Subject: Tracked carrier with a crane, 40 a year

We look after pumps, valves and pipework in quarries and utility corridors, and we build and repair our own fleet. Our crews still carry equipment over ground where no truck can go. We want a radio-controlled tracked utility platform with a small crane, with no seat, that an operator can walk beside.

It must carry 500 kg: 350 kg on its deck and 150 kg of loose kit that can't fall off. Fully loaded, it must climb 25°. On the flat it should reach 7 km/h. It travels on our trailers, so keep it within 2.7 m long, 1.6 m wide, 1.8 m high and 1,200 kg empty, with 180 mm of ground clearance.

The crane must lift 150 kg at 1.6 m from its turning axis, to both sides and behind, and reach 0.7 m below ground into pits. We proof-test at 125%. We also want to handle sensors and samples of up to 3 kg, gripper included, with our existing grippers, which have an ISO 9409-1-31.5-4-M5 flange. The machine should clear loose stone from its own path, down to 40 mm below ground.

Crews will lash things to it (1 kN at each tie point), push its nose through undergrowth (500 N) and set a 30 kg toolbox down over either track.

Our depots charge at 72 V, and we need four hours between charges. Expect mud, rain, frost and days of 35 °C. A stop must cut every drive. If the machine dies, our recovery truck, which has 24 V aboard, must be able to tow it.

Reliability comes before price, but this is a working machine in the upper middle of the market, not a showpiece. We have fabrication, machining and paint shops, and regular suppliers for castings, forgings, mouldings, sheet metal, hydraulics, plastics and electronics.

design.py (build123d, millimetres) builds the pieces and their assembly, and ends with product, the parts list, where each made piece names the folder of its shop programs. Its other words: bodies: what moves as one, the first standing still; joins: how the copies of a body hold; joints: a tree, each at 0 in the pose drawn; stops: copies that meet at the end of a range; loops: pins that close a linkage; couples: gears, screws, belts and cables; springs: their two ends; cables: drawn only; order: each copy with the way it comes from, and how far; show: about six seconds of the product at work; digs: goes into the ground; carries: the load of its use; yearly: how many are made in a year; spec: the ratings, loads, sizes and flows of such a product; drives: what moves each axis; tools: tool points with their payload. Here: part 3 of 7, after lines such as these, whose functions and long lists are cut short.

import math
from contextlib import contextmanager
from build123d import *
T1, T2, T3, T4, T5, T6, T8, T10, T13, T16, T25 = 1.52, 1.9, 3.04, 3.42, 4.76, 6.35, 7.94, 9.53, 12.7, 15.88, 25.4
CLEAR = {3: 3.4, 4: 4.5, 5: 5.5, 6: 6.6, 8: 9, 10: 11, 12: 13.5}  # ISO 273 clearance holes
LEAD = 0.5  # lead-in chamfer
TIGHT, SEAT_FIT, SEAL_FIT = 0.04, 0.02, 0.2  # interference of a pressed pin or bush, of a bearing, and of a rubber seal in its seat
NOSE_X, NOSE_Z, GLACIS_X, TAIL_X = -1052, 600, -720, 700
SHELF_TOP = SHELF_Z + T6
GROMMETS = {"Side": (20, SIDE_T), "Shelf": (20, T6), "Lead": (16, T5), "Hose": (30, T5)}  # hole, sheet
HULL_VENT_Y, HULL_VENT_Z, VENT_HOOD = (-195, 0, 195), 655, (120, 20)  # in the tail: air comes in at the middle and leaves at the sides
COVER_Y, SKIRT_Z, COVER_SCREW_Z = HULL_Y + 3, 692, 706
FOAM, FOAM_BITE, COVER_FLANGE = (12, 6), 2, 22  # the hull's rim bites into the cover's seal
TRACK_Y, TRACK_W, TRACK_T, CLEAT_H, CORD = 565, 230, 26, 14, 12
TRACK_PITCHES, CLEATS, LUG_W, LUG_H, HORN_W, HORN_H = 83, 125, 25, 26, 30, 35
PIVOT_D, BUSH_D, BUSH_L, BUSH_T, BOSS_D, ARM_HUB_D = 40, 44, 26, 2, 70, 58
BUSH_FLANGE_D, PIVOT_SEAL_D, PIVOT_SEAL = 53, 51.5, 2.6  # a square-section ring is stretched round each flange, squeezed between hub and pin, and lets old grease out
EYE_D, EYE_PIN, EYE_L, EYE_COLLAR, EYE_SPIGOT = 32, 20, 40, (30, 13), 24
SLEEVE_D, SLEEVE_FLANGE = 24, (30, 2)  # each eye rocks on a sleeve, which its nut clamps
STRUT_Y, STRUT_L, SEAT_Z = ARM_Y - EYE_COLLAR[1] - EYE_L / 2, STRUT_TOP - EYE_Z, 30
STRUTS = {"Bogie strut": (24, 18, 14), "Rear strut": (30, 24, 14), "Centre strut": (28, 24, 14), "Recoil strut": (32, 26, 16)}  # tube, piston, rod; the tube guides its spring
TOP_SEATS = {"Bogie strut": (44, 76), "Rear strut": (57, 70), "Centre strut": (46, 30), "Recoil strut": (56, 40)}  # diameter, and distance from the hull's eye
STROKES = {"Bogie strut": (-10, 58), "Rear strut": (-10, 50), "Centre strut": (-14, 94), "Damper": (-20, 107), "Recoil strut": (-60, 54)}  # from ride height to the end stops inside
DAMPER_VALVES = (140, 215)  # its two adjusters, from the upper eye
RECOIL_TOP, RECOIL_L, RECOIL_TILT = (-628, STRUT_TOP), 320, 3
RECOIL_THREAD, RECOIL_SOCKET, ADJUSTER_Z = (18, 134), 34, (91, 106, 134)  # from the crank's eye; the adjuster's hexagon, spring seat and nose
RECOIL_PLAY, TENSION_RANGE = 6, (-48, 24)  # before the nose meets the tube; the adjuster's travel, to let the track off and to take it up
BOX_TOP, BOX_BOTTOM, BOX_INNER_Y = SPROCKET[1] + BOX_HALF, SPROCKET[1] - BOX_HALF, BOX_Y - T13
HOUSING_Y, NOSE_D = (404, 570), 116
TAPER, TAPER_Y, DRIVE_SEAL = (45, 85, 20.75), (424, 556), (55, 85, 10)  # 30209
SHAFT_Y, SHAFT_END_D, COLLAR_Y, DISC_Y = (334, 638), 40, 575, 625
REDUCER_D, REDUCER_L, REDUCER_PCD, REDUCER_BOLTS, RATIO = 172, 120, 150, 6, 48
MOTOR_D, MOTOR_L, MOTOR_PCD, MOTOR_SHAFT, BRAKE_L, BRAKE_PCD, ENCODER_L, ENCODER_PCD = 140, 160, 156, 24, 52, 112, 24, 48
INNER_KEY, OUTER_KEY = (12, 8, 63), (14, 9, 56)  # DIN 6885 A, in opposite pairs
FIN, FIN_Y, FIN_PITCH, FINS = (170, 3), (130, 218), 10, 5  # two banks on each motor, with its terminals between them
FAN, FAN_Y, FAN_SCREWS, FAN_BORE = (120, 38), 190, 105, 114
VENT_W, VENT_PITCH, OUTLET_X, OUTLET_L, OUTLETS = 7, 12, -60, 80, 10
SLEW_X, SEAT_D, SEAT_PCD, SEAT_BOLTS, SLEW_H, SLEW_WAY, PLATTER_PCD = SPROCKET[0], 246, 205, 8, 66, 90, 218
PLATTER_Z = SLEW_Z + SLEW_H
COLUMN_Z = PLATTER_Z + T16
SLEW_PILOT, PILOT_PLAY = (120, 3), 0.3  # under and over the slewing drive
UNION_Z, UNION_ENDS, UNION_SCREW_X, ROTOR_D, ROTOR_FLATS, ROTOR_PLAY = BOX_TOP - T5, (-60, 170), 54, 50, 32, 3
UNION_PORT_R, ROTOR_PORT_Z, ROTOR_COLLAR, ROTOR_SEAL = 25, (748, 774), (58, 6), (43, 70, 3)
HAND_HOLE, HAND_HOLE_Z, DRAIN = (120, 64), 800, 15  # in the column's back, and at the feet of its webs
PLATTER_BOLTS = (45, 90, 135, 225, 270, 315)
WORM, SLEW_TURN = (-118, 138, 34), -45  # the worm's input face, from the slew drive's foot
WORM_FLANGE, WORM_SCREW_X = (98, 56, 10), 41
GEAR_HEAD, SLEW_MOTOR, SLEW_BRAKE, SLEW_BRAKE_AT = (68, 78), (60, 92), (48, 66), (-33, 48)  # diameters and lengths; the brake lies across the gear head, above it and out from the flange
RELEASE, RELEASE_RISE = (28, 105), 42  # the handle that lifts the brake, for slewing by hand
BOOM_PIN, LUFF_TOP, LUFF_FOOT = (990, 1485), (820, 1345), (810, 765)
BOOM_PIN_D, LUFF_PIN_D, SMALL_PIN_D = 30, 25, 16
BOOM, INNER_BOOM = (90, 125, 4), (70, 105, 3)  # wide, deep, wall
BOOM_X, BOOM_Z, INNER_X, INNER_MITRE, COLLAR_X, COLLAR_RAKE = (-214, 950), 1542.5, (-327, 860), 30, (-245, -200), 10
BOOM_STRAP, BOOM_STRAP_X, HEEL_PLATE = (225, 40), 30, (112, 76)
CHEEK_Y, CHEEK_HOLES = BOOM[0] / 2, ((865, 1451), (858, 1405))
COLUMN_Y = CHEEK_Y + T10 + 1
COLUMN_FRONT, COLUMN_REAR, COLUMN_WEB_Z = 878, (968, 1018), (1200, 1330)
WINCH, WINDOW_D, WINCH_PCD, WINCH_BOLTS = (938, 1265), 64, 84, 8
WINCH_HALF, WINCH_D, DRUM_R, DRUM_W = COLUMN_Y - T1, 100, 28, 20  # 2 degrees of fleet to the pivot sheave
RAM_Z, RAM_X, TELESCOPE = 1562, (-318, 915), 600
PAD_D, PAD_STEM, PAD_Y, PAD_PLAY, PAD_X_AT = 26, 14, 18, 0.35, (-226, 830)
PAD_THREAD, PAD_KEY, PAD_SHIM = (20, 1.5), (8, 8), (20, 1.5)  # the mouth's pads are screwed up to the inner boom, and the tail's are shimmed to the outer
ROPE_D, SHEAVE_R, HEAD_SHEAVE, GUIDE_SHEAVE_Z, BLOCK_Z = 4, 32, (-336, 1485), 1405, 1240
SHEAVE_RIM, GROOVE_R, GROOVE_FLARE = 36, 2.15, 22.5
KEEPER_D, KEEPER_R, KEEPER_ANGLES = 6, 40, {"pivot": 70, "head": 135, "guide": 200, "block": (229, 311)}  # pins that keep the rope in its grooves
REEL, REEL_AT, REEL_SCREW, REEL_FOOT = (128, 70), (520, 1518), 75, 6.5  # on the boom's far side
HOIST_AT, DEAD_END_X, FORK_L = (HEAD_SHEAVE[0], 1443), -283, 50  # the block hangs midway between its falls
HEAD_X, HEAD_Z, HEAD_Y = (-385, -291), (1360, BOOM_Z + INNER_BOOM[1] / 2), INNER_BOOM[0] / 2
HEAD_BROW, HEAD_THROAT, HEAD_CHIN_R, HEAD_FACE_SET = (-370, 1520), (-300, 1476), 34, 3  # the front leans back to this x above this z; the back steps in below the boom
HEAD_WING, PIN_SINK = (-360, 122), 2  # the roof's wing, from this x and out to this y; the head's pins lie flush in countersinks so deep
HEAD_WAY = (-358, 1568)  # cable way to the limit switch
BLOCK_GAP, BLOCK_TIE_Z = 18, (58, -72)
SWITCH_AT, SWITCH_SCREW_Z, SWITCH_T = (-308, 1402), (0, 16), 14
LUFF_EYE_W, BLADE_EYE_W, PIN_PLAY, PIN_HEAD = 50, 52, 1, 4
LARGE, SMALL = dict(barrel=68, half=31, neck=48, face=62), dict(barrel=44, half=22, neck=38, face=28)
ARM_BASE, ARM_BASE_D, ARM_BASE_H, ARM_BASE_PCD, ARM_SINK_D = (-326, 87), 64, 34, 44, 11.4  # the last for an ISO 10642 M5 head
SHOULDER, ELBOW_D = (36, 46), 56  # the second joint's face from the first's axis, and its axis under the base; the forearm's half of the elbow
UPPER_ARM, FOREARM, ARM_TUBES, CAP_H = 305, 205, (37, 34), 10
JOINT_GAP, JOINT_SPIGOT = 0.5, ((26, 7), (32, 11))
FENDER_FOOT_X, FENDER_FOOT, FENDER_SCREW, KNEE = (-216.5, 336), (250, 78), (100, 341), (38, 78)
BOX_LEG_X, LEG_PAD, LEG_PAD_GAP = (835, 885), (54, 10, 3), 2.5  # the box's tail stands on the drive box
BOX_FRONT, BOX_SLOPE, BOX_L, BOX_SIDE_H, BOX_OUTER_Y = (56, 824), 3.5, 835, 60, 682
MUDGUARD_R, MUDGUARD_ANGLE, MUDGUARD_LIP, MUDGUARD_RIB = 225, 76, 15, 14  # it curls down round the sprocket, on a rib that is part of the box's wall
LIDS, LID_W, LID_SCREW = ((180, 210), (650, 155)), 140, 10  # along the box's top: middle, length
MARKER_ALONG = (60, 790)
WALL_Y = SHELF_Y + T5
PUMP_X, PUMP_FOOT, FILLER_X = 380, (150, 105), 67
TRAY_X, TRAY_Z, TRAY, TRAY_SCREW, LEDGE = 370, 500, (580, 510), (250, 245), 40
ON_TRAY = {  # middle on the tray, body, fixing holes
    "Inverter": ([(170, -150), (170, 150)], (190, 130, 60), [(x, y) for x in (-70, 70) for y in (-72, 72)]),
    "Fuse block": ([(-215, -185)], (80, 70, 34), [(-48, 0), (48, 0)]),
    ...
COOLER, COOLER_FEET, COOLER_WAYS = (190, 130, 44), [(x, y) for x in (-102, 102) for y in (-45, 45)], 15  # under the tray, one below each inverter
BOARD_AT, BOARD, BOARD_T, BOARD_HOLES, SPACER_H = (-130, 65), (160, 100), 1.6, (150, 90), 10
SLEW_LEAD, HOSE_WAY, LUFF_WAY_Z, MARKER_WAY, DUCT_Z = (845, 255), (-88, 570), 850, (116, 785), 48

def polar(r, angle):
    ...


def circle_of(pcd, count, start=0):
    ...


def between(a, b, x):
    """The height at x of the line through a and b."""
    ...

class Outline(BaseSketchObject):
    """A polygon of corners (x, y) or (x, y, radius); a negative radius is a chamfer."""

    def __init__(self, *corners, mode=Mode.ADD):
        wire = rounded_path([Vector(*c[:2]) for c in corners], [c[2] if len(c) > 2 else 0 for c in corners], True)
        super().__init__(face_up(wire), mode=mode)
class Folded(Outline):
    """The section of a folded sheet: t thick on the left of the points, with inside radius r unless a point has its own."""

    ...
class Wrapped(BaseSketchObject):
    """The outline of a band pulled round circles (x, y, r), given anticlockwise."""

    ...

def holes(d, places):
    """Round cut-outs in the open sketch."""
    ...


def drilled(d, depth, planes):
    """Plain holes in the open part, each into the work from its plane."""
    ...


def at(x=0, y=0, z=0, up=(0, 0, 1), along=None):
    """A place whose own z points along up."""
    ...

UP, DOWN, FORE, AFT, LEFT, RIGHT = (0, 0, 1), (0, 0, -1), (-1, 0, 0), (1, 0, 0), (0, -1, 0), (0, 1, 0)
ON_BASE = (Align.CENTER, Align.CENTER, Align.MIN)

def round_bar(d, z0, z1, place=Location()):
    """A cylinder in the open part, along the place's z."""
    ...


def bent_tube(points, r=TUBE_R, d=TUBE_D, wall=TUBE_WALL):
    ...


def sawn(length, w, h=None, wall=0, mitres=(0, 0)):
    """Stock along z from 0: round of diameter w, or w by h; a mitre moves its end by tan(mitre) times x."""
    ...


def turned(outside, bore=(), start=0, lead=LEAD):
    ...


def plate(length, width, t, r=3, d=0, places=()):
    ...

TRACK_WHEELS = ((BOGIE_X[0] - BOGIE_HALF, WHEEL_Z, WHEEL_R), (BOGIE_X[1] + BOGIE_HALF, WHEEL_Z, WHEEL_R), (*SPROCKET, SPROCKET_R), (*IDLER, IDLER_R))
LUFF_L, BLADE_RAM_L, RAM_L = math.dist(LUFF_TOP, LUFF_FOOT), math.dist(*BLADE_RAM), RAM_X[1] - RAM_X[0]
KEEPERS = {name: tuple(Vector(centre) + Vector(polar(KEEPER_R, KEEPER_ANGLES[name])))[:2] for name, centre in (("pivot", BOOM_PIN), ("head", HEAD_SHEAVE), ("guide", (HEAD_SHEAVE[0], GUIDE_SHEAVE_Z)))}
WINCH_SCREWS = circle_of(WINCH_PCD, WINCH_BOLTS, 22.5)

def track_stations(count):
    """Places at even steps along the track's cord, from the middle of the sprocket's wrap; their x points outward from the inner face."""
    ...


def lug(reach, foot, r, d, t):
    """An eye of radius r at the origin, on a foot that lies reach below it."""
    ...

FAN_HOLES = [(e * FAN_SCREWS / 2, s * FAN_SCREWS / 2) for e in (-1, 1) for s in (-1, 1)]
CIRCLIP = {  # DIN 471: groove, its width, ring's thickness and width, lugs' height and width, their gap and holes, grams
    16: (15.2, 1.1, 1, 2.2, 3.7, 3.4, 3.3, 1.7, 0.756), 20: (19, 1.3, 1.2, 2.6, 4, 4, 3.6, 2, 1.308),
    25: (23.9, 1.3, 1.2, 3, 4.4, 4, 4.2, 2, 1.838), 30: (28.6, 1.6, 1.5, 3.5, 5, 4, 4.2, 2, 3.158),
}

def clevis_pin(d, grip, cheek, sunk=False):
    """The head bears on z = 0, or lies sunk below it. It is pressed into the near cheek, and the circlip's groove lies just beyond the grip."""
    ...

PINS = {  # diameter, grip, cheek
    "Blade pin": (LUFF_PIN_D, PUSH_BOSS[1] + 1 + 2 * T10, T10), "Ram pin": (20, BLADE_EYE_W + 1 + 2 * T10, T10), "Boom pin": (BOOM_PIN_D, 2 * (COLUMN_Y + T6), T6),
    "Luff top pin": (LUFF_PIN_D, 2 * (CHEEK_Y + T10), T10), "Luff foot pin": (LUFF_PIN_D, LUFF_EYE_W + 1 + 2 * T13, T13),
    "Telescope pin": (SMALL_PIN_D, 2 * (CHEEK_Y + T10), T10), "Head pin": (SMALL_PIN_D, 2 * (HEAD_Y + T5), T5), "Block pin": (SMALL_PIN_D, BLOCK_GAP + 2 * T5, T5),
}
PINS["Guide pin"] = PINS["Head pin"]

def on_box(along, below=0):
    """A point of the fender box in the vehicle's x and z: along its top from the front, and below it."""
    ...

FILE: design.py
def box_profile(below):
    """The corner that the mudguard's curve rounds off, and its end."""
    run = (MUDGUARD_R - below) * math.tan(math.radians(MUDGUARD_ANGLE / 2))
    corner, way = on_box(BOX_L + run, below), polar(run + MUDGUARD_LIP, -BOX_SLOPE - MUDGUARD_ANGLE)
    return corner, (corner[0] + way[0], corner[1] + way[1])


BOX_MID_Y, BOX_WIDTH = (WALL_Y + BOX_OUTER_Y - T2) / 2, BOX_OUTER_Y - T2 - WALL_Y
MARKER_AT = [on_box(along, BOX_SIDE_H / 2) for along in MARKER_ALONG]


def make_box_top():
    corner, end = box_profile(0)
    with BuildPart() as top:
        with BuildSketch(Plane.XZ):
            Folded([end, (*corner, MUDGUARD_R - T2), on_box(0), on_box(0, BOX_SIDE_H)], T2, 3)
        extrude(amount=BOX_WIDTH / 2, both=True)
        for middle, length in LIDS:
            x, z = on_box(middle)
            with BuildSketch(Plane(Pos(x, 0, z) * Rot(0, BOX_SLOPE, 0))):
                RectangleRounded(length + 3, LID_W + 3, 6.5)
            extrude(amount=-T2, mode=Mode.SUBTRACT)
    return top.part


def make_box_wall():
    corner, end = box_profile(0)
    low_corner, low_end = box_profile(MUDGUARD_RIB)
    (x0, x1), sole = BOX_LEG_X, BOX_TOP + LEG_PAD_GAP
    leg = ((x1 + 10, SHELF_TOP, 10), (x1, sole, 3), (x0, sole, 3), (x0 - 10, SHELF_TOP, 10))
    with BuildPart() as wall:
        with BuildSketch():
            Outline(
                on_box(0, BOX_SIDE_H), (*on_box(0), 3 + T2), (*corner, MUDGUARD_R), end, low_end, (between(low_corner[::-1], low_end[::-1], SHELF_TOP), SHELF_TOP, MUDGUARD_R / 2),
                *leg, (FENDER_FOOT_X[1] - FENDER_FOOT[0] / 2 - 10, SHELF_TOP, 10),
            )
            holes(GROMMETS["Lead"][0], [MARKER_WAY])  # cable way
        extrude(amount=T5)
    return wall.part


def make_box_side():
    with BuildPart() as side:
        with BuildSketch():
            Outline(on_box(0, BOX_SIDE_H), (*on_box(0), 3 + T2), on_box(BOX_L), on_box(BOX_L, BOX_SIDE_H))
            holes(12, MARKER_AT)
        extrude(amount=T2)
    return side.part


FLOOR_ENDS = (on_box(T2, BOX_SIDE_H - 1), on_box(BOX_L, BOX_SIDE_H - 1))


def make_box_floor():
    return plate(math.dist(*FLOOR_ENDS) - 0.2, BOX_WIDTH, T2, 0, 8, [(400, 0)])


def lid_ledge(length):
    with BuildPart() as ledge:
        with BuildSketch():
            RectangleRounded(length + 28, LID_W + 28, 8)
            RectangleRounded(length - 16, LID_W - 4 * LID_SCREW, 8, mode=Mode.SUBTRACT)
            holes(4, [(0, s * (LID_W / 2 - LID_SCREW)) for s in (-1, 1)])
        extrude(amount=T5)
    return ledge.part


def make_long_ledge():
    return lid_ledge(LIDS[0][1])


def make_short_ledge():
    return lid_ledge(LIDS[1][1])


def box_lid(length):
    with BuildPart() as lid:
        with BuildSketch():
            RectangleRounded(length, LID_W, 5)
            with GridLocations(length - 40, 78, 2, 2):
                SlotOverall(36, 9, rotation=90, mode=Mode.SUBTRACT)
            holes(CLEAR[4], [(0, s * (LID_W / 2 - LID_SCREW)) for s in (-1, 1)])
        extrude(amount=T2)
    return lid.part


def make_long_lid():
    return box_lid(LIDS[0][1])


def make_short_lid():
    return box_lid(LIDS[1][1])


# Crane: plates are drawn in the vehicle's x and z


def rotor_section(play=0):
    """The flats by which the platter turns the rotary union."""
    with BuildSketch(mode=Mode.PRIVATE) as section:
        Circle((ROTOR_D + play) / 2)
        Rectangle(ROTOR_FLATS + play, 2 * ROTOR_D, mode=Mode.INTERSECT)
    return section.sketch


def make_platter():
    with BuildPart() as platter:
        with BuildSketch():
            Wrapped((0, 0, SEAT_D / 2 + 2), (LUFF_FOOT[0] - SLEW_X + 10, 0, 52))
            holes(CLEAR[12], [polar(PLATTER_PCD / 2, a) for a in PLATTER_BOLTS])
            add(rotor_section(ROTOR_PLAY), mode=Mode.SUBTRACT)
        extrude(amount=T16)
        drilled(*SLEW_PILOT, [at(up=DOWN)])
    return platter.part


def make_rotor_seal():
    """It hugs the union's rotor, and keeps rain out of the slewing drive."""
    with BuildPart() as flap:
        with BuildSketch():
            RectangleRounded(*ROTOR_SEAL[:2], 5)
            add(rotor_section(-1), mode=Mode.SUBTRACT)
        extrude(amount=ROTOR_SEAL[2])
    return flap.part


def make_column_side():
    with BuildPart() as side:
        with BuildSketch():
            Outline((COLUMN_FRONT - 5, COLUMN_Z), (COLUMN_REAR[0] + 5, COLUMN_Z), (COLUMN_REAR[1] + 5, BOOM_PIN[1] + 22, 25), (995, 1545, 15), (945, 1535, 20), (COLUMN_FRONT - 5, 1270, 200))
            holes(BOOM_PIN_D, [BOOM_PIN])
            holes(WINDOW_D, [WINCH])
            holes(CLEAR[6], [(WINCH[0] + x, WINCH[1] + z) for x, z in WINCH_SCREWS])
            holes(11, [(962, 1518)])
        extrude(amount=T6)
    return side.part


def winch_ring(d, t):
    with BuildPart() as ring:
        with BuildSketch():
            Circle(d / 2)
            holes(WINDOW_D, [(0, 0)])
            holes(CLEAR[6], WINCH_SCREWS)
        extrude(amount=t)
    return ring.part


def make_window_ring():
    return winch_ring(WINCH_PCD + 20, T5)


def make_winch_shim():
    """The winch goes in with play; the shims are cut from the sheet that fills it."""
    return winch_ring(WINCH_D, T1)


def column_web(top, opening, z):
    """Up x from the platter, with a drain at each corner of its foot."""
    with BuildPart() as web:
        with BuildSketch():
            Outline((0, COLUMN_Y, -DRAIN), (0, -COLUMN_Y, -DRAIN), (top - COLUMN_Z, -COLUMN_Y), (top - COLUMN_Z, COLUMN_Y))
            with Locations((z - COLUMN_Z, 0)):
                SlotOverall(*opening, mode=Mode.SUBTRACT) if len(opening) > 1 else Circle(opening[0] / 2, mode=Mode.SUBTRACT)
        extrude(amount=T5)
    return web.part


def make_column_front():
    return column_web(COLUMN_WEB_Z[0], GROMMETS["Hose"][:1], LUFF_WAY_Z)


def make_column_back():
    """A spanner reaches the union's fittings through its hand hole."""
    return column_web(COLUMN_WEB_Z[1], HAND_HOLE, HAND_HOLE_Z)


def make_luff_lug():
    return lug(LUFF_FOOT[1] - COLUMN_Z, 64, 26, LUFF_PIN_D, T13)


def pad_holes(x, start, size):
    """On a boom section that begins at start: pairs close to the webs above and below, and one on each side."""
    return [at(e * size[1] / 2, s * PAD_Y, x - start, (e, 0, 0), UP) for e in (-1, 1) for s in (-1, 1)] + side_holes(x, BOOM_Z, start, size)


def side_holes(x, z, start, size):
    return [at(z - BOOM_Z, s * size[0] / 2, x - start, (0, s, 0)) for s in (-1, 1)]


def make_outer_boom():
    """Along z from its mouth; x is up."""
    with BuildPart() as boom:
        add(sawn(BOOM_X[1] - BOOM_X[0], BOOM[1], BOOM[0], BOOM[2]))
        drilled(SMALL_PIN_D, BOOM[2], side_holes(RAM_X[1], RAM_Z, BOOM_X[0], BOOM))
    return boom.part


def make_boom_strap():
    return plate(*BOOM_STRAP, T3, 10)


def make_heel_plate():
    return plate(*HEEL_PLATE, T5)


def make_inner_boom():
    with BuildPart() as boom:
        add(sawn(INNER_X[1] - INNER_X[0], INNER_BOOM[1], INNER_BOOM[0], INNER_BOOM[2], (-INNER_MITRE, 0)))
        drilled(SMALL_PIN_D, INNER_BOOM[2], side_holes(RAM_X[0], RAM_Z, INNER_X[0], INNER_BOOM))
        drilled(PAD_STEM, INNER_BOOM[2], pad_holes(PAD_X_AT[1], INNER_X[0], INNER_BOOM))
    return boom.part


COLLAR_L, COLLAR_PAD_X = COLLAR_X[1] - COLLAR_X[0], PAD_X_AT[0] - sum(COLLAR_X) / 2
MOUTH_PAD_L = T8 + (BOOM[0] - INNER_BOOM[0]) / 2 - PAD_PLAY


def make_collar():
    """A side of the band that is welded round the boom's mouth; its four plates each lie flat on the tube."""
    x, z = COLLAR_L / 2, BOOM[1] / 2 + T8
    with BuildPart() as side:
        with BuildSketch():
            Outline((-x - COLLAR_RAKE, -z, 2), (x, -z, 2), (x, z, 2), (-x, z, 2))
            holes(PAD_THREAD[0], [(COLLAR_PAD_X, 0)])
        extrude(amount=T8)
    return side.part


def make_collar_bar():
    return plate(COLLAR_L, BOOM[0], T8, 0, PAD_THREAD[0], [(COLLAR_PAD_X, s * PAD_Y) for s in (-1, 1)])


def make_mouth_pad():
    """A threaded plug, set from outside with a hexagon key and held by thread locker."""
    with BuildPart() as pad:
        add(turned([(PAD_THREAD[0], 0)], start=-MOUTH_PAD_L, lead=1))
        hexagon(PAD_KEY[0], -PAD_KEY[1], 0, Mode.SUBTRACT)
    return pad.part


def make_tail_pad():
    return turned([(PAD_STEM + 0.09, PAD_SHIM[1]), (PAD_D, (BOOM[0] - INNER_BOOM[0]) / 2 - BOOM[2] - PAD_PLAY)], start=-INNER_BOOM[2])


def make_boom_cheek():
    with BuildPart() as cheek:
        with BuildSketch():
            Outline((635, 1478, 3), (700, 1440, 150), (815, 1295, 34), (935, 1415, 60), (1030, 1464, 33), (1016, 1530, 14), (945, 1594, 15), (895, 1594, 30), (720, 1522, 20), (635, 1505, 3))
            holes(BOOM_PIN_D + 2 * BUSH_T, [BOOM_PIN])
            holes(LUFF_PIN_D, [LUFF_TOP])
            holes(SMALL_PIN_D, [(RAM_X[1], RAM_Z)])
            holes(KEEPER_D, [KEEPERS["pivot"], *CHEEK_HOLES])
        extrude(amount=T10)
    return cheek.part


HEAD_PINS = (HEAD_SHEAVE, (HEAD_SHEAVE[0], GUIDE_SHEAVE_Z), (RAM_X[0], RAM_Z))
SWITCH_SCREWS = [(SWITCH_AT[0], SWITCH_AT[1] + z) for z in SWITCH_SCREW_Z]

def head_cheek(left):
    (x0, x1), (z0, z1), (throat_x, throat_z) = HEAD_X, HEAD_Z, HEAD_THROAT
    with BuildPart() as cheek:
        with BuildSketch():
            Outline((HEAD_BROW[0], z1), (x0, HEAD_BROW[1], 200), (x0, z0, HEAD_CHIN_R), (throat_x, z0, HEAD_CHIN_R), (throat_x, throat_z, 12), (x1, BOOM_Z - INNER_BOOM[1] / 2, 6), (x1, z1))
            holes(SMALL_PIN_D, HEAD_PINS)
            holes(KEEPER_D, [KEEPERS["head"], KEEPERS["guide"]])
            holes(CLEAR[4], SWITCH_SCREWS) if left else holes(GROMMETS["Lead"][0], [HEAD_WAY])
        extrude(amount=T5)
        if left:
            with Locations(*((x, z, T5) for x, z in HEAD_PINS)):
                CounterSinkHole(SMALL_PIN_D / 2, SMALL_PIN_D / 2 + PIN_SINK, counter_sink_angle=90)
    return cheek.part


def make_left_head_cheek():
    return head_cheek(True)


def make_right_head_cheek():
    return head_cheek(False)


def make_head_face():
    """It follows the cheeks' front edge, and closes the head down to its chin."""
    top, brow = Vector(HEAD_BROW[0] + HEAD_FACE_SET, HEAD_Z[1]), Vector(HEAD_X[0] + HEAD_FACE_SET, HEAD_BROW[1])
    start = top + (brow - top).normalized()
    with BuildPart() as face:
        with BuildSketch(Plane.XZ):
            Folded([(start.X, start.Y), (brow.X, brow.Y), (brow.X, HEAD_Z[0] + HEAD_CHIN_R + 4)], T3, 8)
        extrude(amount=HEAD_Y, both=True)
    return face.part


ARM_SCREWS = [(ARM_BASE[0] + x, ARM_BASE[1] + y) for x, y in circle_of(ARM_BASE_PCD, 4, 45)]


def make_head_plate():
    """It roofs the head, and the manipulator hangs from its wing."""
    front, back, side, (wing_x, wing_y) = HEAD_BROW[0], HEAD_X[1], HEAD_Y + T5, HEAD_WING
    with BuildPart() as roof:
        with BuildSketch():
            Outline((front, -side), (back, -side), (back, wing_y, 6), (wing_x, wing_y, 6), (wing_x, side, 4), (front, side))
        extrude(amount=T8)
        with Locations(*((x, y, T8) for x, y in ARM_SCREWS)):
            CounterSinkHole(CLEAR[5] / 2, ARM_SINK_D / 2, counter_sink_angle=90)
    return roof.part


def sheave(bore, width):
    half, apex = 7, SHEAVE_R - ROPE_D / 2 + GROOVE_R - GROOVE_R / polar(1, GROOVE_FLARE)[1]
    hub = [(bore / 2 + 6, width / 2, -LEAD), (bore / 2 + 6, half)]
    side = [(bore / 2, width / 2, -LEAD), *hub, (SHEAVE_RIM, half, -LEAD), (SHEAVE_RIM, (SHEAVE_RIM - apex) * math.tan(math.radians(GROOVE_FLARE)))]
    with BuildPart() as piece:
        with BuildSketch(Plane.XZ):
            Outline(*side, (apex, 0, GROOVE_R), *((c[0], -c[1], *c[2:]) for c in side[::-1]))
        revolve(axis=Axis.Z)
    return piece.part


def make_pivot_sheave():
    return sheave(BOOM_PIN_D + 0.1, 2 * CHEEK_Y - 1)


def make_head_sheave():
    return sheave(SMALL_PIN_D + 0.1, 2 * HEAD_Y - 1)


def make_block_sheave():
    return sheave(SMALL_PIN_D + 0.1, BLOCK_GAP - 1)


def make_block_plate():
    half = 42
    with BuildPart() as cheek:
        with BuildSketch():
            Outline((0, 84, 14), (-half, 38, 10), (-half, -42, 10), (0, -100, 14), (half, -42, 10), (half, 38, 10))
            holes(SMALL_PIN_D, [(0, 0)])
            holes(CLEAR[8], [(0, z) for z in BLOCK_TIE_Z])
            holes(KEEPER_D, [polar(KEEPER_R, a) for a in KEEPER_ANGLES["block"]])
        extrude(amount=T5)
    return cheek.part


def make_block_spacer():
    return turned([(12, BLOCK_GAP)], [(8.2, BLOCK_GAP)], lead=0.3)


def make_boom_pin():
    return clevis_pin(*PINS["Boom pin"])


def make_luff_top_pin():
    return clevis_pin(*PINS["Luff top pin"])


def make_luff_foot_pin():
    return clevis_pin(*PINS["Luff foot pin"])


def make_telescope_pin():
    return clevis_pin(*PINS["Telescope pin"])


def make_head_pin():
    return clevis_pin(*PINS["Head pin"], sunk=True)


def make_guide_pin():
    return clevis_pin(*PINS["Guide pin"], sunk=True)


def make_block_pin():
    return clevis_pin(*PINS["Block pin"])


# Electrics


def make_tray():
    with BuildPart() as tray:
        with BuildSketch():
            RectangleRounded(*TRAY, 12)
            holes(CLEAR[6], [(e * TRAY_SCREW[0], s * TRAY_SCREW[1]) for e in (-1, 1) for s in (-1, 1)])
            holes(4, [(x + u, y + v) for places, _, feet in ON_TRAY.values() for x, y in places for u, v in feet])
            holes(4, [(x + u, y + v) for x, y in ON_TRAY["Inverter"][0] for u, v in COOLER_FEET])
            holes(3, [(BOARD_AT[0] + x, BOARD_AT[1] + y) for x, y in BOARD_SCREWS])
            with Locations((PUMP_X - TRAY_X + FILLER_X - 30, 0)):  # for cables and the oil filler
                SlotOverall(104, 50, mode=Mode.SUBTRACT)
        extrude(amount=T5)
    return tray.part


BOARD_SCREWS = [(e * BOARD_HOLES[0] / 2, s * BOARD_HOLES[1] / 2) for e in (-1, 1) for s in (-1, 1)]


def make_controller_board():
    return plate(*BOARD, BOARD_T, 3, 3.2, BOARD_SCREWS)


# Bought parts, drawn simply to their sizes

CAP_HEAD = {3: 5.5, 4: 7, 5: 8.5, 6: 10, 8: 13, 10: 16, 12: 18, 16: 24}
BUTTON_HEAD = {3: (5.7, 1.65), 4: (7.6, 2.2), 5: (9.5, 2.75), 6: (10.5, 3.3), 8: (14, 4.4)}
KEY_SIZE = {3: 2.5, 4: 3, 5: 4, 6: 5, 8: 6, 10: 8, 12: 10, 16: 14}
NUT = {8: (13, 6.8, 9.5), 12: (18, 10.8, 14.4), 16: (24, 14.8, 19.6), 20: (30, 18, 24)}  # across flats, hexagon, with the nylon ring


def hexagon(flats, z0, z1, mode=Mode.ADD):
    with BuildPart() as prism:
        with BuildSketch(Plane.XY.offset(z0)):
            RegularPolygon(flats / 2, 6, major_radius=False)
        extrude(amount=z1 - z0)
    add(prism.part, mode=mode)


def cap_screw(d, length):
    with BuildPart() as screw:
        add(turned([(d, 0), (CAP_HEAD[d], d)], start=-length, lead=0.3))
        hexagon(KEY_SIZE[d], 0.45 * d, d, Mode.SUBTRACT)
    return screw.part


def button_screw(d, length):
    head, high = BUTTON_HEAD[d]
    with BuildPart() as screw:
        with BuildSketch(Plane.XZ):
            Outline((0, -length), (d / 2, -length, -0.3), (d / 2, 0), (head / 2, 0), (head / 2, 0.3 * high), (0.42 * d, high), (0, high))
        revolve(axis=Axis.Z)
        hexagon(0.62 * d, 0.35 * high, high, Mode.SUBTRACT)
    return screw.part


def hex_bolt(d, length):
    with BuildPart() as bolt:
        add(turned([(d, 0)], start=-length))
        hexagon(NUT[d][0], 0, 0.625 * d)
    return bolt.part


def lock_nut(d):
    flats, high, ring = NUT[d]
    with BuildPart() as nut:
        Cylinder(0.44 * flats, ring, align=ON_BASE)
        hexagon(flats, 0, high)
        drilled(d, ring, [at(z=ring)])
    return nut.part


FLANGE_NUT = {12: (26, 13.8), 20: (42.8, 22.4)}  # DIN 6927: flange, height


def flange_nut(d):
    flange, high = FLANGE_NUT[d]
    with BuildPart() as nut:
        Cylinder(flange / 2, d / 6, align=ON_BASE)
        hexagon(NUT[d][0], 0, high)
        drilled(d, high, [at(z=high)])
    return nut.part


def thin_nut(d):
    with BuildPart() as nut:
        hexagon(NUT[d][0], 0, d / 2)
        drilled(d, d / 2, [at(z=d / 2)])
    return nut.part


def countersunk_screw(d, length):
    head = 2.24 * d
    with BuildPart() as screw:
        with BuildSketch(Plane.XZ):
            Outline((0, -length), (d / 2, -length, -0.3), (d / 2, (d - head) / 2), (head / 2, 0), (0, 0))
        revolve(axis=Axis.Z)
        hexagon(0.625 * d, -0.375 * d, 0, Mode.SUBTRACT)
    return screw.part


GREASE_NIPPLE_D = 6  # thread, major diameter
GREASE_NIPPLE_DEEP = 5.5  # length of the thread
GREASE_NIPPLE_AF = 7  # hexagon, across flats
GREASE_NIPPLE_BODY = 3  # height of the hexagon
GREASE_NIPPLE_ANGLE = 0  # the head's lean from the thread's axis
GREASE_NIPPLE_Z = 3  # height at which the head's axis leaves the thread's
GREASE_NIPPLE_OUT = 0  # along the head's axis to its foot
GREASE_NIPPLE_HEAD = 6.5  # diameter of the head's bead, which the coupler grips


def make_grease_nipple_nipple():
    lean = math.radians(GREASE_NIPPLE_ANGLE)
    along = (math.sin(lean), 0, math.cos(lean))
    with BuildPart() as nipple:
        Cylinder(GREASE_NIPPLE_D / 2, GREASE_NIPPLE_DEEP, align=(Align.CENTER, Align.CENTER, Align.MAX))
        chamfer(nipple.edges().group_by(Axis.Z)[0], 0.6)
        with BuildSketch():
            RegularPolygon(GREASE_NIPPLE_AF / 2, 6, major_radius=False, rotation=30)  # a flat faces +x
        extrude(amount=GREASE_NIPPLE_BODY)
        with BuildSketch(Plane(origin=(0, 0, GREASE_NIPPLE_Z), x_dir=(along[2], 0, -along[0]), z_dir=(0, -1, 0))):  # half the head
            f = GREASE_NIPPLE_OUT
            Polygon((0, 0), (3, 0), (3, f), (2.45, f + 1.4), (2.45, f + 2.8), (GREASE_NIPPLE_HEAD / 2, f + 3.8), (GREASE_NIPPLE_HEAD / 2, f + 4.9), (1.6, f + 7.5), (0, f + 7.5), align=None)
        revolve(axis=Axis((0, 0, GREASE_NIPPLE_Z), along))
        with Locations(Plane(origin=(0, 0, GREASE_NIPPLE_Z), x_dir=(along[2], 0, -along[0]), z_dir=along).offset(GREASE_NIPPLE_OUT + 7.5)):
            Cylinder(1, 1, mode=Mode.SUBTRACT)
            with Locations((0, 0, -0.9)):
                Sphere(0.9)  # the ball that closes it
        with Locations((0, 0, -GREASE_NIPPLE_DEEP)):
            Cylinder(1.25, GREASE_NIPPLE_DEEP + GREASE_NIPPLE_Z, align=(Align.CENTER, Align.CENTER, Align.MIN), mode=Mode.SUBTRACT)
    return nipple.part


def ring(bore, outside, width, lead=0.3):
    return turned([(outside, width)], [(bore, width)], lead=lead)


def seal(bore, outside, width):
    return ring(bore, outside + SEAL_FIT, width)


def make_pivot_seal():
    return sawn(PIVOT_SEAL, PIVOT_SEAL_D + 2 * PIVOT_SEAL, wall=PIVOT_SEAL)


def make_cover_seal():
    length = TAIL_X - NOSE_X + 8
    with BuildPart() as foam:
        with BuildSketch():
            Rectangle(length, 2 * COVER_Y)
            Rectangle(length - 2 * FOAM[0], 2 * (COVER_Y - FOAM[0]), mode=Mode.SUBTRACT)
        extrude(amount=FOAM[1])
    return foam.part


def bearing_ring(size, outer):
    bore, outside, width = size
    race = bore + 0.32 * (outside - bore)
    return ring(race + 0.04, outside, width, 0.5) if outer else ring(bore, race, width, 0.5)


def taper_ring(outer):
    bore, outside, width = TAPER[0] / 2, TAPER[1] / 2, TAPER[2]
    with BuildPart() as piece:
        with BuildSketch(Plane.XZ):
            if outer:
                Outline((outside, 0, -1), (outside, 16), (outside - 3, 16), (outside - 7, 0))
            else:
                Outline((bore, 2), (outside - 6.52, 2), (outside - 3.02, 16), (bore + 8, width), (bore, width, -1))
        revolve(axis=Axis.Z)
    return piece.part


def make_pivot_bush():
    return turned([(BUSH_D + TIGHT, 0), (BUSH_FLANGE_D, BUSH_T)], [(PIVOT_D, BUSH_T)], start=BUSH_T - BUSH_L, lead=0.3)


def circlip(d):
    groove, _, thick, wide, lug_high, lug_wide, gap, hole, _ = CIRCLIP[d]
    inner, across = groove / 2, (gap + lug_wide) / 2
    with BuildPart() as clip:
        with BuildSketch() as flat:
            with Locations((0, 0.2 * wide)):
                Circle(inner + 0.8 * wide)
            with Locations((-across, -0.6 * inner), (across, -0.6 * inner)):
                Rectangle(lug_wide, inner + lug_high, align=(Align.CENTER, Align.MAX))
            Circle(inner + lug_high, mode=Mode.INTERSECT)
            Circle(inner, mode=Mode.SUBTRACT)
            Rectangle(gap, inner + 2 * lug_high, align=(Align.CENTER, Align.MAX), mode=Mode.SUBTRACT)
            fillet(flat.vertices(), 0.15 * wide)
            holes(hole, [(e * across, -math.sqrt((inner + lug_high - hole) ** 2 - across**2)) for e in (-1, 1)])
        extrude(amount=thick)
    return clip.part


def parallel_key(size):
    width, high, length = size
    with BuildPart() as key:
        with BuildSketch():
            SlotOverall(length, width)
        extrude(amount=high)
    return key.part


def spring_pin(d, length):
    """ISO 8752, as it sits in its hole, from z = 0 down."""
    wall = d / 5
    with BuildPart() as pin:
        add(turned([(d, 0)], [(d - 2 * wall, 0)], start=-length, lead=0.3))
        with Locations((0, -d / 2, -length)):
            Box(0.12 * d, d, length, align=ON_BASE, mode=Mode.SUBTRACT)
    return pin.part


def make_track():
    """Drawn in the vehicle's x and z, about its middle plane."""
    cleat, lug, horn = (17, 14), (16.5, 6, 4), (13, 8, 0)  # half widths at foot and tip, and the tip's radius
    with BuildSketch() as tread:
        Wrapped(*((x, z, r + TRACK_T) for x, z, r in TRACK_WHEELS))
        with Locations(*track_stations(CLEATS)):
            Outline((TRACK_T - 3, -cleat[0]), (TRACK_T + CLEAT_H, -cleat[1]), (TRACK_T + CLEAT_H, cleat[1]), (TRACK_T - 3, cleat[0]))
        Wrapped(*TRACK_WHEELS, mode=Mode.SUBTRACT)
    with BuildPart() as track:
        extrude(Plane.XY.offset(-TRACK_W / 2) * tread.sketch, amount=TRACK_W, dir=UP)
        for high, rows, width, (foot, tip, r) in ((LUG_H, (-TRACK_W / 2, TRACK_W / 2 - LUG_W), LUG_W, lug), (HORN_H, (-HORN_W / 2,), HORN_W, horn)):
            with BuildSketch(*(Plane.XY.offset(z) for z in rows)):
                with Locations(*track_stations(TRACK_PITCHES)):
                    Outline((3, -foot), (3, foot), (-high, tip, r), (-high, -tip, r))
            extrude(amount=width)
    return track.part


def eye(outside, bore, width):
    """A cross tube on the y axis, in the open part."""
    Cylinder(outside / 2, width, rotation=(90, 0, 0))
    Cylinder(bore / 2, width, rotation=(90, 0, 0), mode=Mode.SUBTRACT)


STRUT_TUBE_L, STRUT_PISTON, STRUT_ROD_END = 250, (176, 190), (22, 40)  # the first two from the hull's eye
RECOIL_TUBE_L, RECOIL_PISTON = RECOIL_L - ADJUSTER_Z[2] - RECOIL_PLAY, (78, 92)


def with_eye(*steps):
    """Along z from a strut's or damper's eye; its liner and seals are left out."""
    with BuildPart() as piece:
        add(turned([(18, SEAT_Z - 9), *steps], start=EYE_D / 2 - 3))
        eye(EYE_D, SLEEVE_D, EYE_L - 0.4)
    return piece.part


def strut_tube(name, length=STRUT_TUBE_L, piston=STRUT_PISTON):
    (rebound, bump), (seat, z), (outside, bore, rod) = STROKES[name], TOP_SEATS[name], STRUTS[name]
    with BuildPart() as tube:
        add(with_eye((outside, z - 6), (seat, z), (outside, length)))
        drilled(rod + 0.1, length - piston[1], [at(z=length)])
        drilled(bore + 0.1, piston[1] - piston[0] + bump - rebound, [at(z=piston[1] - rebound)])
    return tube.part


def strut_rod(name):
    _, bore, rod = STRUTS[name]
    return turned([(12, STRUT_ROD_END[1]), (rod, STRUT_L - STRUT_PISTON[1]), (bore, STRUT_L - STRUT_PISTON[0])], start=STRUT_ROD_END[0])


def strut_eye(name):
    """Its collar centres the spring."""
    collar = STRUTS[name][0]
    with BuildPart() as piece:
        add(with_eye((collar, SEAT_Z - 6), (TOP_SEATS[name][0], SEAT_Z), (collar, STRUT_ROD_END[1])))
        drilled(12, STRUT_ROD_END[1] - STRUT_ROD_END[0] + 2, [at(z=STRUT_ROD_END[1])])
    return piece.part


def make_recoil_rod():
    _, bore, rod = STRUTS["Recoil strut"]
    return turned([(rod, RECOIL_L - RECOIL_PISTON[1]), (bore, RECOIL_L - RECOIL_PISTON[0])], start=RECOIL_THREAD[0])


def make_recoil_eye():
    with BuildPart() as piece:
        add(turned([(24, RECOIL_SOCKET)], start=EYE_D / 2 - 6))
        eye(EYE_D, SLEEVE_D, EYE_L - 0.4)
        drilled(16, RECOIL_SOCKET - RECOIL_THREAD[0] + 1, [at(z=RECOIL_SOCKET)])
    return piece.part


def make_recoil_adjuster():
    """It moves the spring's seat and the back stop together, so the spring keeps its force as the track is taken up."""
    start, seat, nose = ADJUSTER_Z
    with BuildPart() as adjuster:
        add(turned([(TOP_SEATS["Recoil strut"][0], seat), (32, nose)], start=seat - 5))
        hexagon(NUT[20][0], start, seat - 5)
        drilled(17, nose - seat, [at(z=nose)])
        drilled(16, seat - start, [at(z=seat)])
    return adjuster.part


def make_damper_tube():
    with BuildPart() as tube:
        add(with_eye((36, STRUT_TUBE_L)))
        with Locations(*(at(0, 0, z, FORE) for z in DAMPER_VALVES)):
            Cylinder(8, 36, align=ON_BASE)
        drilled(16.1, STRUT_TUBE_L - SEAT_Z, [at(z=STRUT_TUBE_L)])
    return tube.part


def make_damper_rod():
    return with_eye((16, STRUT_L - SEAT_Z - STROKES["Damper"][1]))


CYLINDERS = {  # bore, rod, pin, widths of the eyes, pin to pin as drawn, stroke, stroke used as drawn, barrel's end
    "Luff": (50, 30, LUFF_PIN_D, (LUFF_EYE_W, 2 * CHEEK_Y - 1), LUFF_L, 280, 5, 510),
    "Telescope": (40, 25, SMALL_PIN_D, (BOOM[0] - 2 * BOOM[2] - 1, INNER_BOOM[0] - 2 * INNER_BOOM[2] - 1), RAM_L, TELESCOPE, 0, 1180),  # run out, it buckles at 29 kN
    "Blade": (40, 25, 20, (BLADE_EYE_W, BLADE_EYE_W), BLADE_RAM_L, 175, 93, 262),
}
PISTON, GLAND = 22, 26


def cylinder_barrel(name):
    bore, rod, pin, widths, _, stroke, _, end = CYLINDERS[name]
    with BuildPart() as barrel:
        add(turned([(pin + 2, pin + 14), (bore * 1.22, end)], start=pin / 2 + 2, lead=1))
        drilled(bore, stroke + PISTON, [at(z=end - GLAND)])
        drilled(rod + 0.06, GLAND, [at(z=end)])
        eye(pin * 1.7, pin + 0.1, widths[0])
    return barrel.part


def cylinder_rod(name):
    """From its own eye, along -z."""
    bore, rod, pin, widths, length, stroke, used, end = CYLINDERS[name]
    tail = end - GLAND - stroke - PISTON + used - length
    with BuildPart() as piece:
        add(turned([(bore - 0.06, tail + PISTON), (rod, -pin / 2 - 2)], start=tail))
        eye(pin * 1.7, pin + 0.1, widths[1])
    return piece.part


REDUCER_Y = HOUSING_Y[0] - REDUCER_L
MOTOR_Y = REDUCER_Y - MOTOR_L
BRAKE_Y = MOTOR_Y - BRAKE_L
ENCODER_Y = BRAKE_Y - ENCODER_L
REDUCER_THREADS = [(10, 21, [at(x, y, HOUSING_Y[0]) for x, y in circle_of(REDUCER_PCD, REDUCER_BOLTS)]), (8, 16, [at(x, y, REDUCER_Y, DOWN) for x, y in circle_of(MOTOR_PCD, 4, 45)])]
MOTOR_THREADS = [(6, 11, [at(x, y, MOTOR_Y, DOWN) for x, y in circle_of(BRAKE_PCD, 3)])]
BRAKE_THREADS = [(4, 8, [at(x, y, BRAKE_Y, DOWN) for x, y in circle_of(ENCODER_PCD, 2)])]


def threaded(threads):
    for d, depth, places in threads:
        drilled(d, depth, places)


def make_reducer_case():
    with BuildPart() as case:
        add(turned([(REDUCER_D, HOUSING_Y[0])], [(50, SHAFT_Y[0] - 6), (90, SHAFT_Y[0] + 10), (70, HOUSING_Y[0])], start=REDUCER_Y, lead=1))
        threaded(REDUCER_THREADS)
    return case.part


def make_reducer_output():
    with BuildPart() as output:
        add(turned([(89.9, SHAFT_Y[0] + 9.9), (69.9, HOUSING_Y[0] - 1)], [(MOTOR_SHAFT, SHAFT_Y[0] - 2), (SHAFT_END_D, HOUSING_Y[0] - 1)], start=SHAFT_Y[0] - 5.9))
        with Locations((0, 0, SHAFT_Y[0])):
            Box(SHAFT_END_D + 6.6, INNER_KEY[0], HOUSING_Y[0] - SHAFT_Y[0], align=ON_BASE, mode=Mode.SUBTRACT)
    return output.part


def make_reducer_input():
    return turned([(49.9, SHAFT_Y[0] - 6), (MOTOR_SHAFT - 0.1, SHAFT_Y[0] - 2)], [(MOTOR_SHAFT, REDUCER_Y + 40), (8, SHAFT_Y[0] - 2)], start=REDUCER_Y + 2)


def make_motor_stator():
    with BuildPart() as stator:
        add(turned([(MOTOR_D, REDUCER_Y - 12), (REDUCER_D, REDUCER_Y)], [(MOTOR_SHAFT + 0.06, MOTOR_Y + 14), (84, REDUCER_Y - 14), (MOTOR_SHAFT + 0.06, REDUCER_Y)], start=MOTOR_Y, lead=1))
        drilled(CLEAR[8], 12, [at(x, y, REDUCER_Y) for x, y in circle_of(MOTOR_PCD, 4, 45)])
        with BuildSketch(*(Plane.XY.offset(y + k * FIN_PITCH) for y in FIN_Y for k in range(FINS))):
            Circle(FIN[0] / 2)
            with PolarLocations(MOTOR_PCD / 2, 4, 45):
                Rectangle(20, 18, mode=Mode.SUBTRACT)
            Circle(MOTOR_D / 2 - 1, mode=Mode.SUBTRACT)
        extrude(amount=FIN[1])
        threaded(MOTOR_THREADS)
    return stator.part


def make_motor_rotor():
    return turned([(MOTOR_SHAFT, MOTOR_Y + 14.1), (82, REDUCER_Y - 14.1), (MOTOR_SHAFT, REDUCER_Y + 38)], start=ENCODER_Y + 8)


def make_brake_body():
    with BuildPart() as brake:
        add(turned([(130, MOTOR_Y)], [(MOTOR_SHAFT + 2, MOTOR_Y - 18), (94, MOTOR_Y - 8), (MOTOR_SHAFT + 2, MOTOR_Y)], start=BRAKE_Y, lead=1))
        drilled(CLEAR[6], BRAKE_L, [at(x, y, MOTOR_Y) for x, y in circle_of(BRAKE_PCD, 3)])
        threaded(BRAKE_THREADS)
    return brake.part


def make_brake_disc():
    return turned([(90, MOTOR_Y - 8.1)], [(MOTOR_SHAFT, MOTOR_Y - 8.1)], start=MOTOR_Y - 17.9)


def make_encoder():
    with BuildPart() as encoder:
        add(turned([(60, BRAKE_Y)], start=ENCODER_Y, lead=1))
        drilled(MOTOR_SHAFT + 1, ENCODER_L - 6, [at(z=BRAKE_Y)])
        drilled(CLEAR[4], ENCODER_L, [at(x, y, BRAKE_Y) for x, y in circle_of(ENCODER_PCD, 2)])
    return encoder.part


FAN_THREADS = [(4, 9, [at(x, y, 0, DOWN) for x, y in FAN_HOLES])]


def fan(screwed_through=False):  # its blades are left out
    side, deep = FAN
    with BuildPart() as piece:
        add(plate(side, side, deep, 6, FAN_BORE, [(0, 0)]))
        Cylinder(27, deep, align=ON_BASE)
        with Locations((0, 0, deep - 4)):
            Box(side, 5, 4, align=ON_BASE)
            Box(5, side, 4, align=ON_BASE)
        drilled(CLEAR[4], deep, [at(x, y, deep) for x, y in FAN_HOLES]) if screwed_through else threaded(FAN_THREADS)
    return piece.part


HOOD_THREADS = [(4, 12, [at(x, y, 0, DOWN) for x, y in FAN_HOLES])]


def make_vent_hood():  # its filter mat and gasket are left out, and its louvres are plain slots
    side, deep = VENT_HOOD
    with BuildPart() as hood:
        add(plate(side, side, deep, 6))
        drilled(FAN_BORE, deep - 3, [at(up=DOWN)])
        with BuildSketch():
            with GridLocations(0, VENT_PITCH, 1, 7):
                SlotOverall(OUTLET_L, VENT_W)
        extrude(amount=deep, mode=Mode.SUBTRACT)
        threaded(HOOD_THREADS)
    return hood.part


WORM_FACE, WORM_SCREWS = at(*WORM, FORE), [(e * WORM_SCREW_X, 0) for e in (-1, 1)]
SLEW_THREADS = [(12, 20, [at(x, y, 0, DOWN) for x, y in circle_of(SEAT_PCD, SEAT_BOLTS, 22.5)]), (6, 13, [WORM_FACE * Pos(*p) for p in WORM_SCREWS])]
RING_THREADS = [(12, 17, [at(*polar(PLATTER_PCD / 2, a), SLEW_H) for a in range(0, 360, 45)])]


def make_slew_housing():
    with BuildPart() as housing:
        Cylinder(SEAT_D / 2, 46, align=ON_BASE)
        with Locations(at(*WORM, AFT)):
            Cylinder(30, 205, align=ON_BASE)
            add(plate(*WORM_FLANGE[:2], 16, 14))
        drilled(SEAT_D, SLEW_H - 46, [at(z=SLEW_H)])
        drilled(232, 22, [at(z=46)])
        drilled(SLEW_WAY, 46, [at(z=46)])
        drilled(SLEW_PILOT[0] + PILOT_PLAY, SLEW_PILOT[1] + 1, [at(up=DOWN)])
        Cone(SLEW_PILOT[0] / 2 + 1, SLEW_PILOT[0] / 2, 1, align=ON_BASE, mode=Mode.SUBTRACT)
        drilled(16.06, 20, [WORM_FACE])
        drilled(43.1, 160, [WORM_FACE * Pos(0, 0, -20)])
        threaded(SLEW_THREADS)
    return housing.part


def make_slew_ring():
    with BuildPart() as piece:
        top = SLEW_H + SLEW_PILOT[1] - 0.5
        add(turned([(231, 46.5), (244, SLEW_H), (SLEW_PILOT[0] - PILOT_PLAY, top)], [(SLEW_WAY, top)], start=24.05))
        threaded(RING_THREADS)
    return piece.part


def make_slew_worm():
    return turned([(43, -20.1), (16, 40)], start=-179.9)


BRAKE_AXIS = at(0, *SLEW_BRAKE_AT, FORE)


def make_slew_gearmotor():
    """The gear head with its brake, release handle and breather; on the worm's face, with y down."""
    (d, length), handle = SLEW_BRAKE, at(0, -RELEASE_RISE, SLEW_BRAKE_AT[1], (1, 0, 1), RIGHT)
    breather = at(8, -RELEASE_RISE, SLEW_BRAKE_AT[1] + 14, LEFT)
    with BuildPart() as case:
        add(plate(*WORM_FLANGE, 14, CLEAR[6], WORM_SCREWS))
        add(turned([GEAR_HEAD], lead=2))
        with Locations(BRAKE_AXIS):
            add(turned([(d, length / 2)], start=-length / 2, lead=5))
        with Locations(handle):
            add(turned([RELEASE], lead=3))
        with Locations(breather):
            add(turned([(12, 17), (18, 26)], lead=1))
        drilled(26.06, 50, [at(up=DOWN)])
    return case.part


def make_slew_motor():
    (d, length), start = SLEW_MOTOR, GEAR_HEAD[1]
    return turned([(d, start + length - 24), (d - 4, start + length)], start=start, lead=1)


def make_union_body():
    with BuildPart() as body:
        add(turned([(70, 40)], start=UNION_ENDS[0]))
        with Locations((0, 0, -6)):
            add(plate(2 * UNION_SCREW_X + 22, 72, 6, 8, CLEAR[6], [(e * UNION_SCREW_X, 0) for e in (-1, 1)]))
        drilled(ROTOR_D + 0.06, 90, [at(z=40)])
        drilled(ROTOR_COLLAR[0] + 1, ROTOR_COLLAR[1] + 0.2, [at(z=UNION_ENDS[0] + 10.2 + ROTOR_COLLAR[1])])
    return body.part


def make_union_rotor():
    foot, shoulder = UNION_ENDS[0] + 10.1, PLATTER_Z - UNION_Z
    with BuildPart() as rotor:
        add(turned([(ROTOR_COLLAR[0], foot + ROTOR_COLLAR[1]), (ROTOR_D, shoulder)], start=foot))
        extrude(Plane.XY.offset(shoulder - 1) * rotor_section(), amount=UNION_ENDS[1] - shoulder + 1)
    return rotor.part


WINCH_THREADS = [(6, 11, [at(x, y, s * WINCH_HALF, (0, 0, s)) for s in (-1, 1) for x, y in WINCH_SCREWS])]


def make_winch_case():
    with BuildPart() as case:
        Cylinder(WINCH_D / 2, 2 * WINCH_HALF)
        with Locations((0, -50)):
            Box(84, 40, 2 * WINCH_HALF)
        with Locations(at(0, -70, 0, LEFT)):
            Cylinder(38, 190, align=ON_BASE)
        Cylinder(WINCH_D / 2 + 0.5, DRUM_W + 9, mode=Mode.SUBTRACT)
        Cylinder(10.03, 2 * WINCH_HALF - 10, mode=Mode.SUBTRACT)
        threaded(WINCH_THREADS)
    return case.part


def make_winch_drum():  # five turns a layer, five layers; its groove is left out
    half, flange = DRUM_W / 2, 4.3
    return turned([(20, -half - flange), (WINCH_D, -half), (2 * DRUM_R - ROPE_D, half), (WINCH_D, half + flange), (20, WINCH_HALF - 6)], start=6 - WINCH_HALF)


def make_cable_reel():
    with BuildPart() as reel:
        add(plate(2 * REEL_SCREW + 22, 40, REEL_FOOT, 8, CLEAR[6], [(e * REEL_SCREW, 0) for e in (-1, 1)]))
        add(turned([REEL], lead=3))
    return reel.part


def forged_hook(section, latch=0):
    """It hangs from its eye, whose axis is y. A sprung latch of that width lies against the inside of its tip."""
    bowl, drop = 21, 92
    path = Wire([
        Edge.make_line((0, 0, -9), (0, 0, -38)),
        Edge.make_tangent_arc((0, 0, -38), (0, 0, -1), (-bowl / 2, 0, -38 - (drop - 38) / 2)),
        Edge.make_tangent_arc((-bowl / 2, 0, -38 - (drop - 38) / 2), Vector(-2 * bowl * (drop - 38), 0, bowl**2 - (drop - 38) ** 2), (-bowl, 0, -drop)),
        Edge.make_three_point_arc((-bowl, 0, -drop), (0, 0, -drop - bowl), (bowl, 0, -drop)),
        Edge.make_line((bowl, 0, -drop), (bowl, 0, -drop + 14)),
    ])
    with BuildPart() as hook:
        with BuildSketch(Plane.XY.offset(-9)):
            Circle(section / 2)
        sweep(path=path)
        eye(2 * section, 12.4, BLOCK_GAP - 1)
        if latch:
            with BuildSketch(Plane.XZ):
                Outline((0, -28), (bowl - 7, 10 - drop), (bowl - 3, 10 - drop), (4, -28))
            extrude(amount=latch / 2, both=True)
    return hook.part


SHACKLES = {"Tow": (12, 9, 10.5, 44), "Tie": (6, 5, 6.5, 62)}  # pin, bow, gap, drop


def shackle_bow(name):
    pin, bow, gap, drop = SHACKLES[name]
    y = (gap + bow + 1) / 2
    with BuildPart() as piece:
        add(bent_tube([(0, -y, -pin / 2 - 1), (0, -y, -drop), (0, y, -drop), (0, y, -pin / 2 - 1)], y - 0.5, bow, 0))
        with Locations((0, -y, 0), (0, y, 0)):
            Cylinder(pin, bow + 1, rotation=(90, 0, 0))
        drilled(pin + 0.2, bow + 1, [at(0, -gap / 2, 0, RIGHT)])
        drilled(pin, bow + 1, [at(0, gap / 2, 0, LEFT)])
    return piece.part


def shackle_pin(name):
    pin, bow, gap, _ = SHACKLES[name]
    return turned([(pin, 0), (1.5 * pin, 0.7 * pin)], start=-gap - 2 * bow - 2)

def make_rope_fork():
    """It hangs on a tie shackle's pin, whose axis is y."""
    pin, cheek, gap, _ = SHACKLES["Tie"]
    with BuildPart() as fork:
        with BuildSketch(Plane.XZ):
            Wrapped((0, 0, 8), (0, -14, 6))
        extrude(amount=gap / 2 + cheek + 1, both=True)
        Box(20, gap, 22, mode=Mode.SUBTRACT)
        add(turned([(10, -16)], start=-FORK_L))
        drilled(pin + 0.2, cheek + 1, [at(0, -gap / 2, 0, RIGHT)])
        drilled(pin, cheek + 1, [at(0, gap / 2, 0, LEFT)])
    return fork.part


# The manipulator's links, whose actuators and wiring lie inside them. Each stands on z = 0, with z along the joint that turns it

ARM_BASE_THREADS = [(5, 11, [at(x, y, 0, DOWN) for x, y in circle_of(ARM_BASE_PCD, 4, 45)])]
ELBOW_Z = UPPER_ARM - LARGE["face"]
SOCKETS = (  # on each link, the face on which the next one turns
    at(z=ARM_BASE_H), at(SHOULDER[0], 0, SHOULDER[1], AFT, UP), at(LARGE["face"], 0, LARGE["half"], AFT, UP),
    at(LARGE["half"], 0, ELBOW_Z, AFT, UP), at(FOREARM, SMALL["half"], SMALL["face"], RIGHT, AFT), at(SMALL["half"], 0, SMALL["face"], AFT, UP),
)


def joint_ends(n):
    """In the open part: the spigot of joint n, and the socket of the next."""
    (neck, collar), (head, end) = JOINT_SPIGOT
    if n:
        round_bar(neck - 0.06, -collar - JOINT_GAP - 0.1, 0)
        round_bar(head - 0.5, 0.1 - end - JOINT_GAP, -collar - JOINT_GAP - 0.1)
    if n < len(SOCKETS):
        drilled(neck, collar, [SOCKETS[n]])
        drilled(head, end - collar, [SOCKETS[n] * Pos(0, 0, -collar)])


def joint_barrel(size, n):
    round_bar(size["barrel"], -2 * size["half"], 0, SOCKETS[n])


def make_arm_base():
    with BuildPart() as link:
        add(turned([(ARM_BASE_D, ARM_BASE_H)], lead=1))
        threaded(ARM_BASE_THREADS)
        joint_ends(0)
    return link.part


def make_arm_turret():
    with BuildPart() as link:
        add(turned([(ARM_BASE_D, SHOULDER[1] + ARM_BASE_D / 2 + 2)], lead=2))
        round_bar(ARM_BASE_D - 4, -SHOULDER[0], 0, SOCKETS[1])
        joint_ends(1)
    return link.part


def make_arm_shoulder():
    with BuildPart() as link:
        round_bar(LARGE["barrel"], 0, 2 * LARGE["half"])
        round_bar(LARGE["neck"], -LARGE["face"], 0, SOCKETS[2])
        joint_ends(2)
    return link.part


def make_upper_arm():
    neck = LARGE["neck"]
    with BuildPart() as link:
        add(turned([(neck, 12), (ARM_TUBES[0], ELBOW_Z - LARGE["face"]), (neck, ELBOW_Z)], lead=2))
        joint_barrel(LARGE, 3)
        joint_ends(3)
    return link.part


def make_forearm():
    with BuildPart() as link:
        add(turned([(ELBOW_D, 2 * SMALL["face"])], lead=2))
        with Locations(at(0, 0, SMALL["face"], AFT)):
            add(turned([(SMALL["neck"] + 4, ELBOW_D * 3 / 4), (ARM_TUBES[1], FOREARM - SMALL["barrel"] * 3 / 4), (SMALL["neck"], FOREARM)]))
        joint_barrel(SMALL, 4)
        joint_ends(4)
    return link.part


def make_arm_wrist():
    with BuildPart() as link:
        round_bar(SMALL["neck"], 0, SMALL["face"])
        joint_barrel(SMALL, 5)
        joint_ends(5)
    return link.part
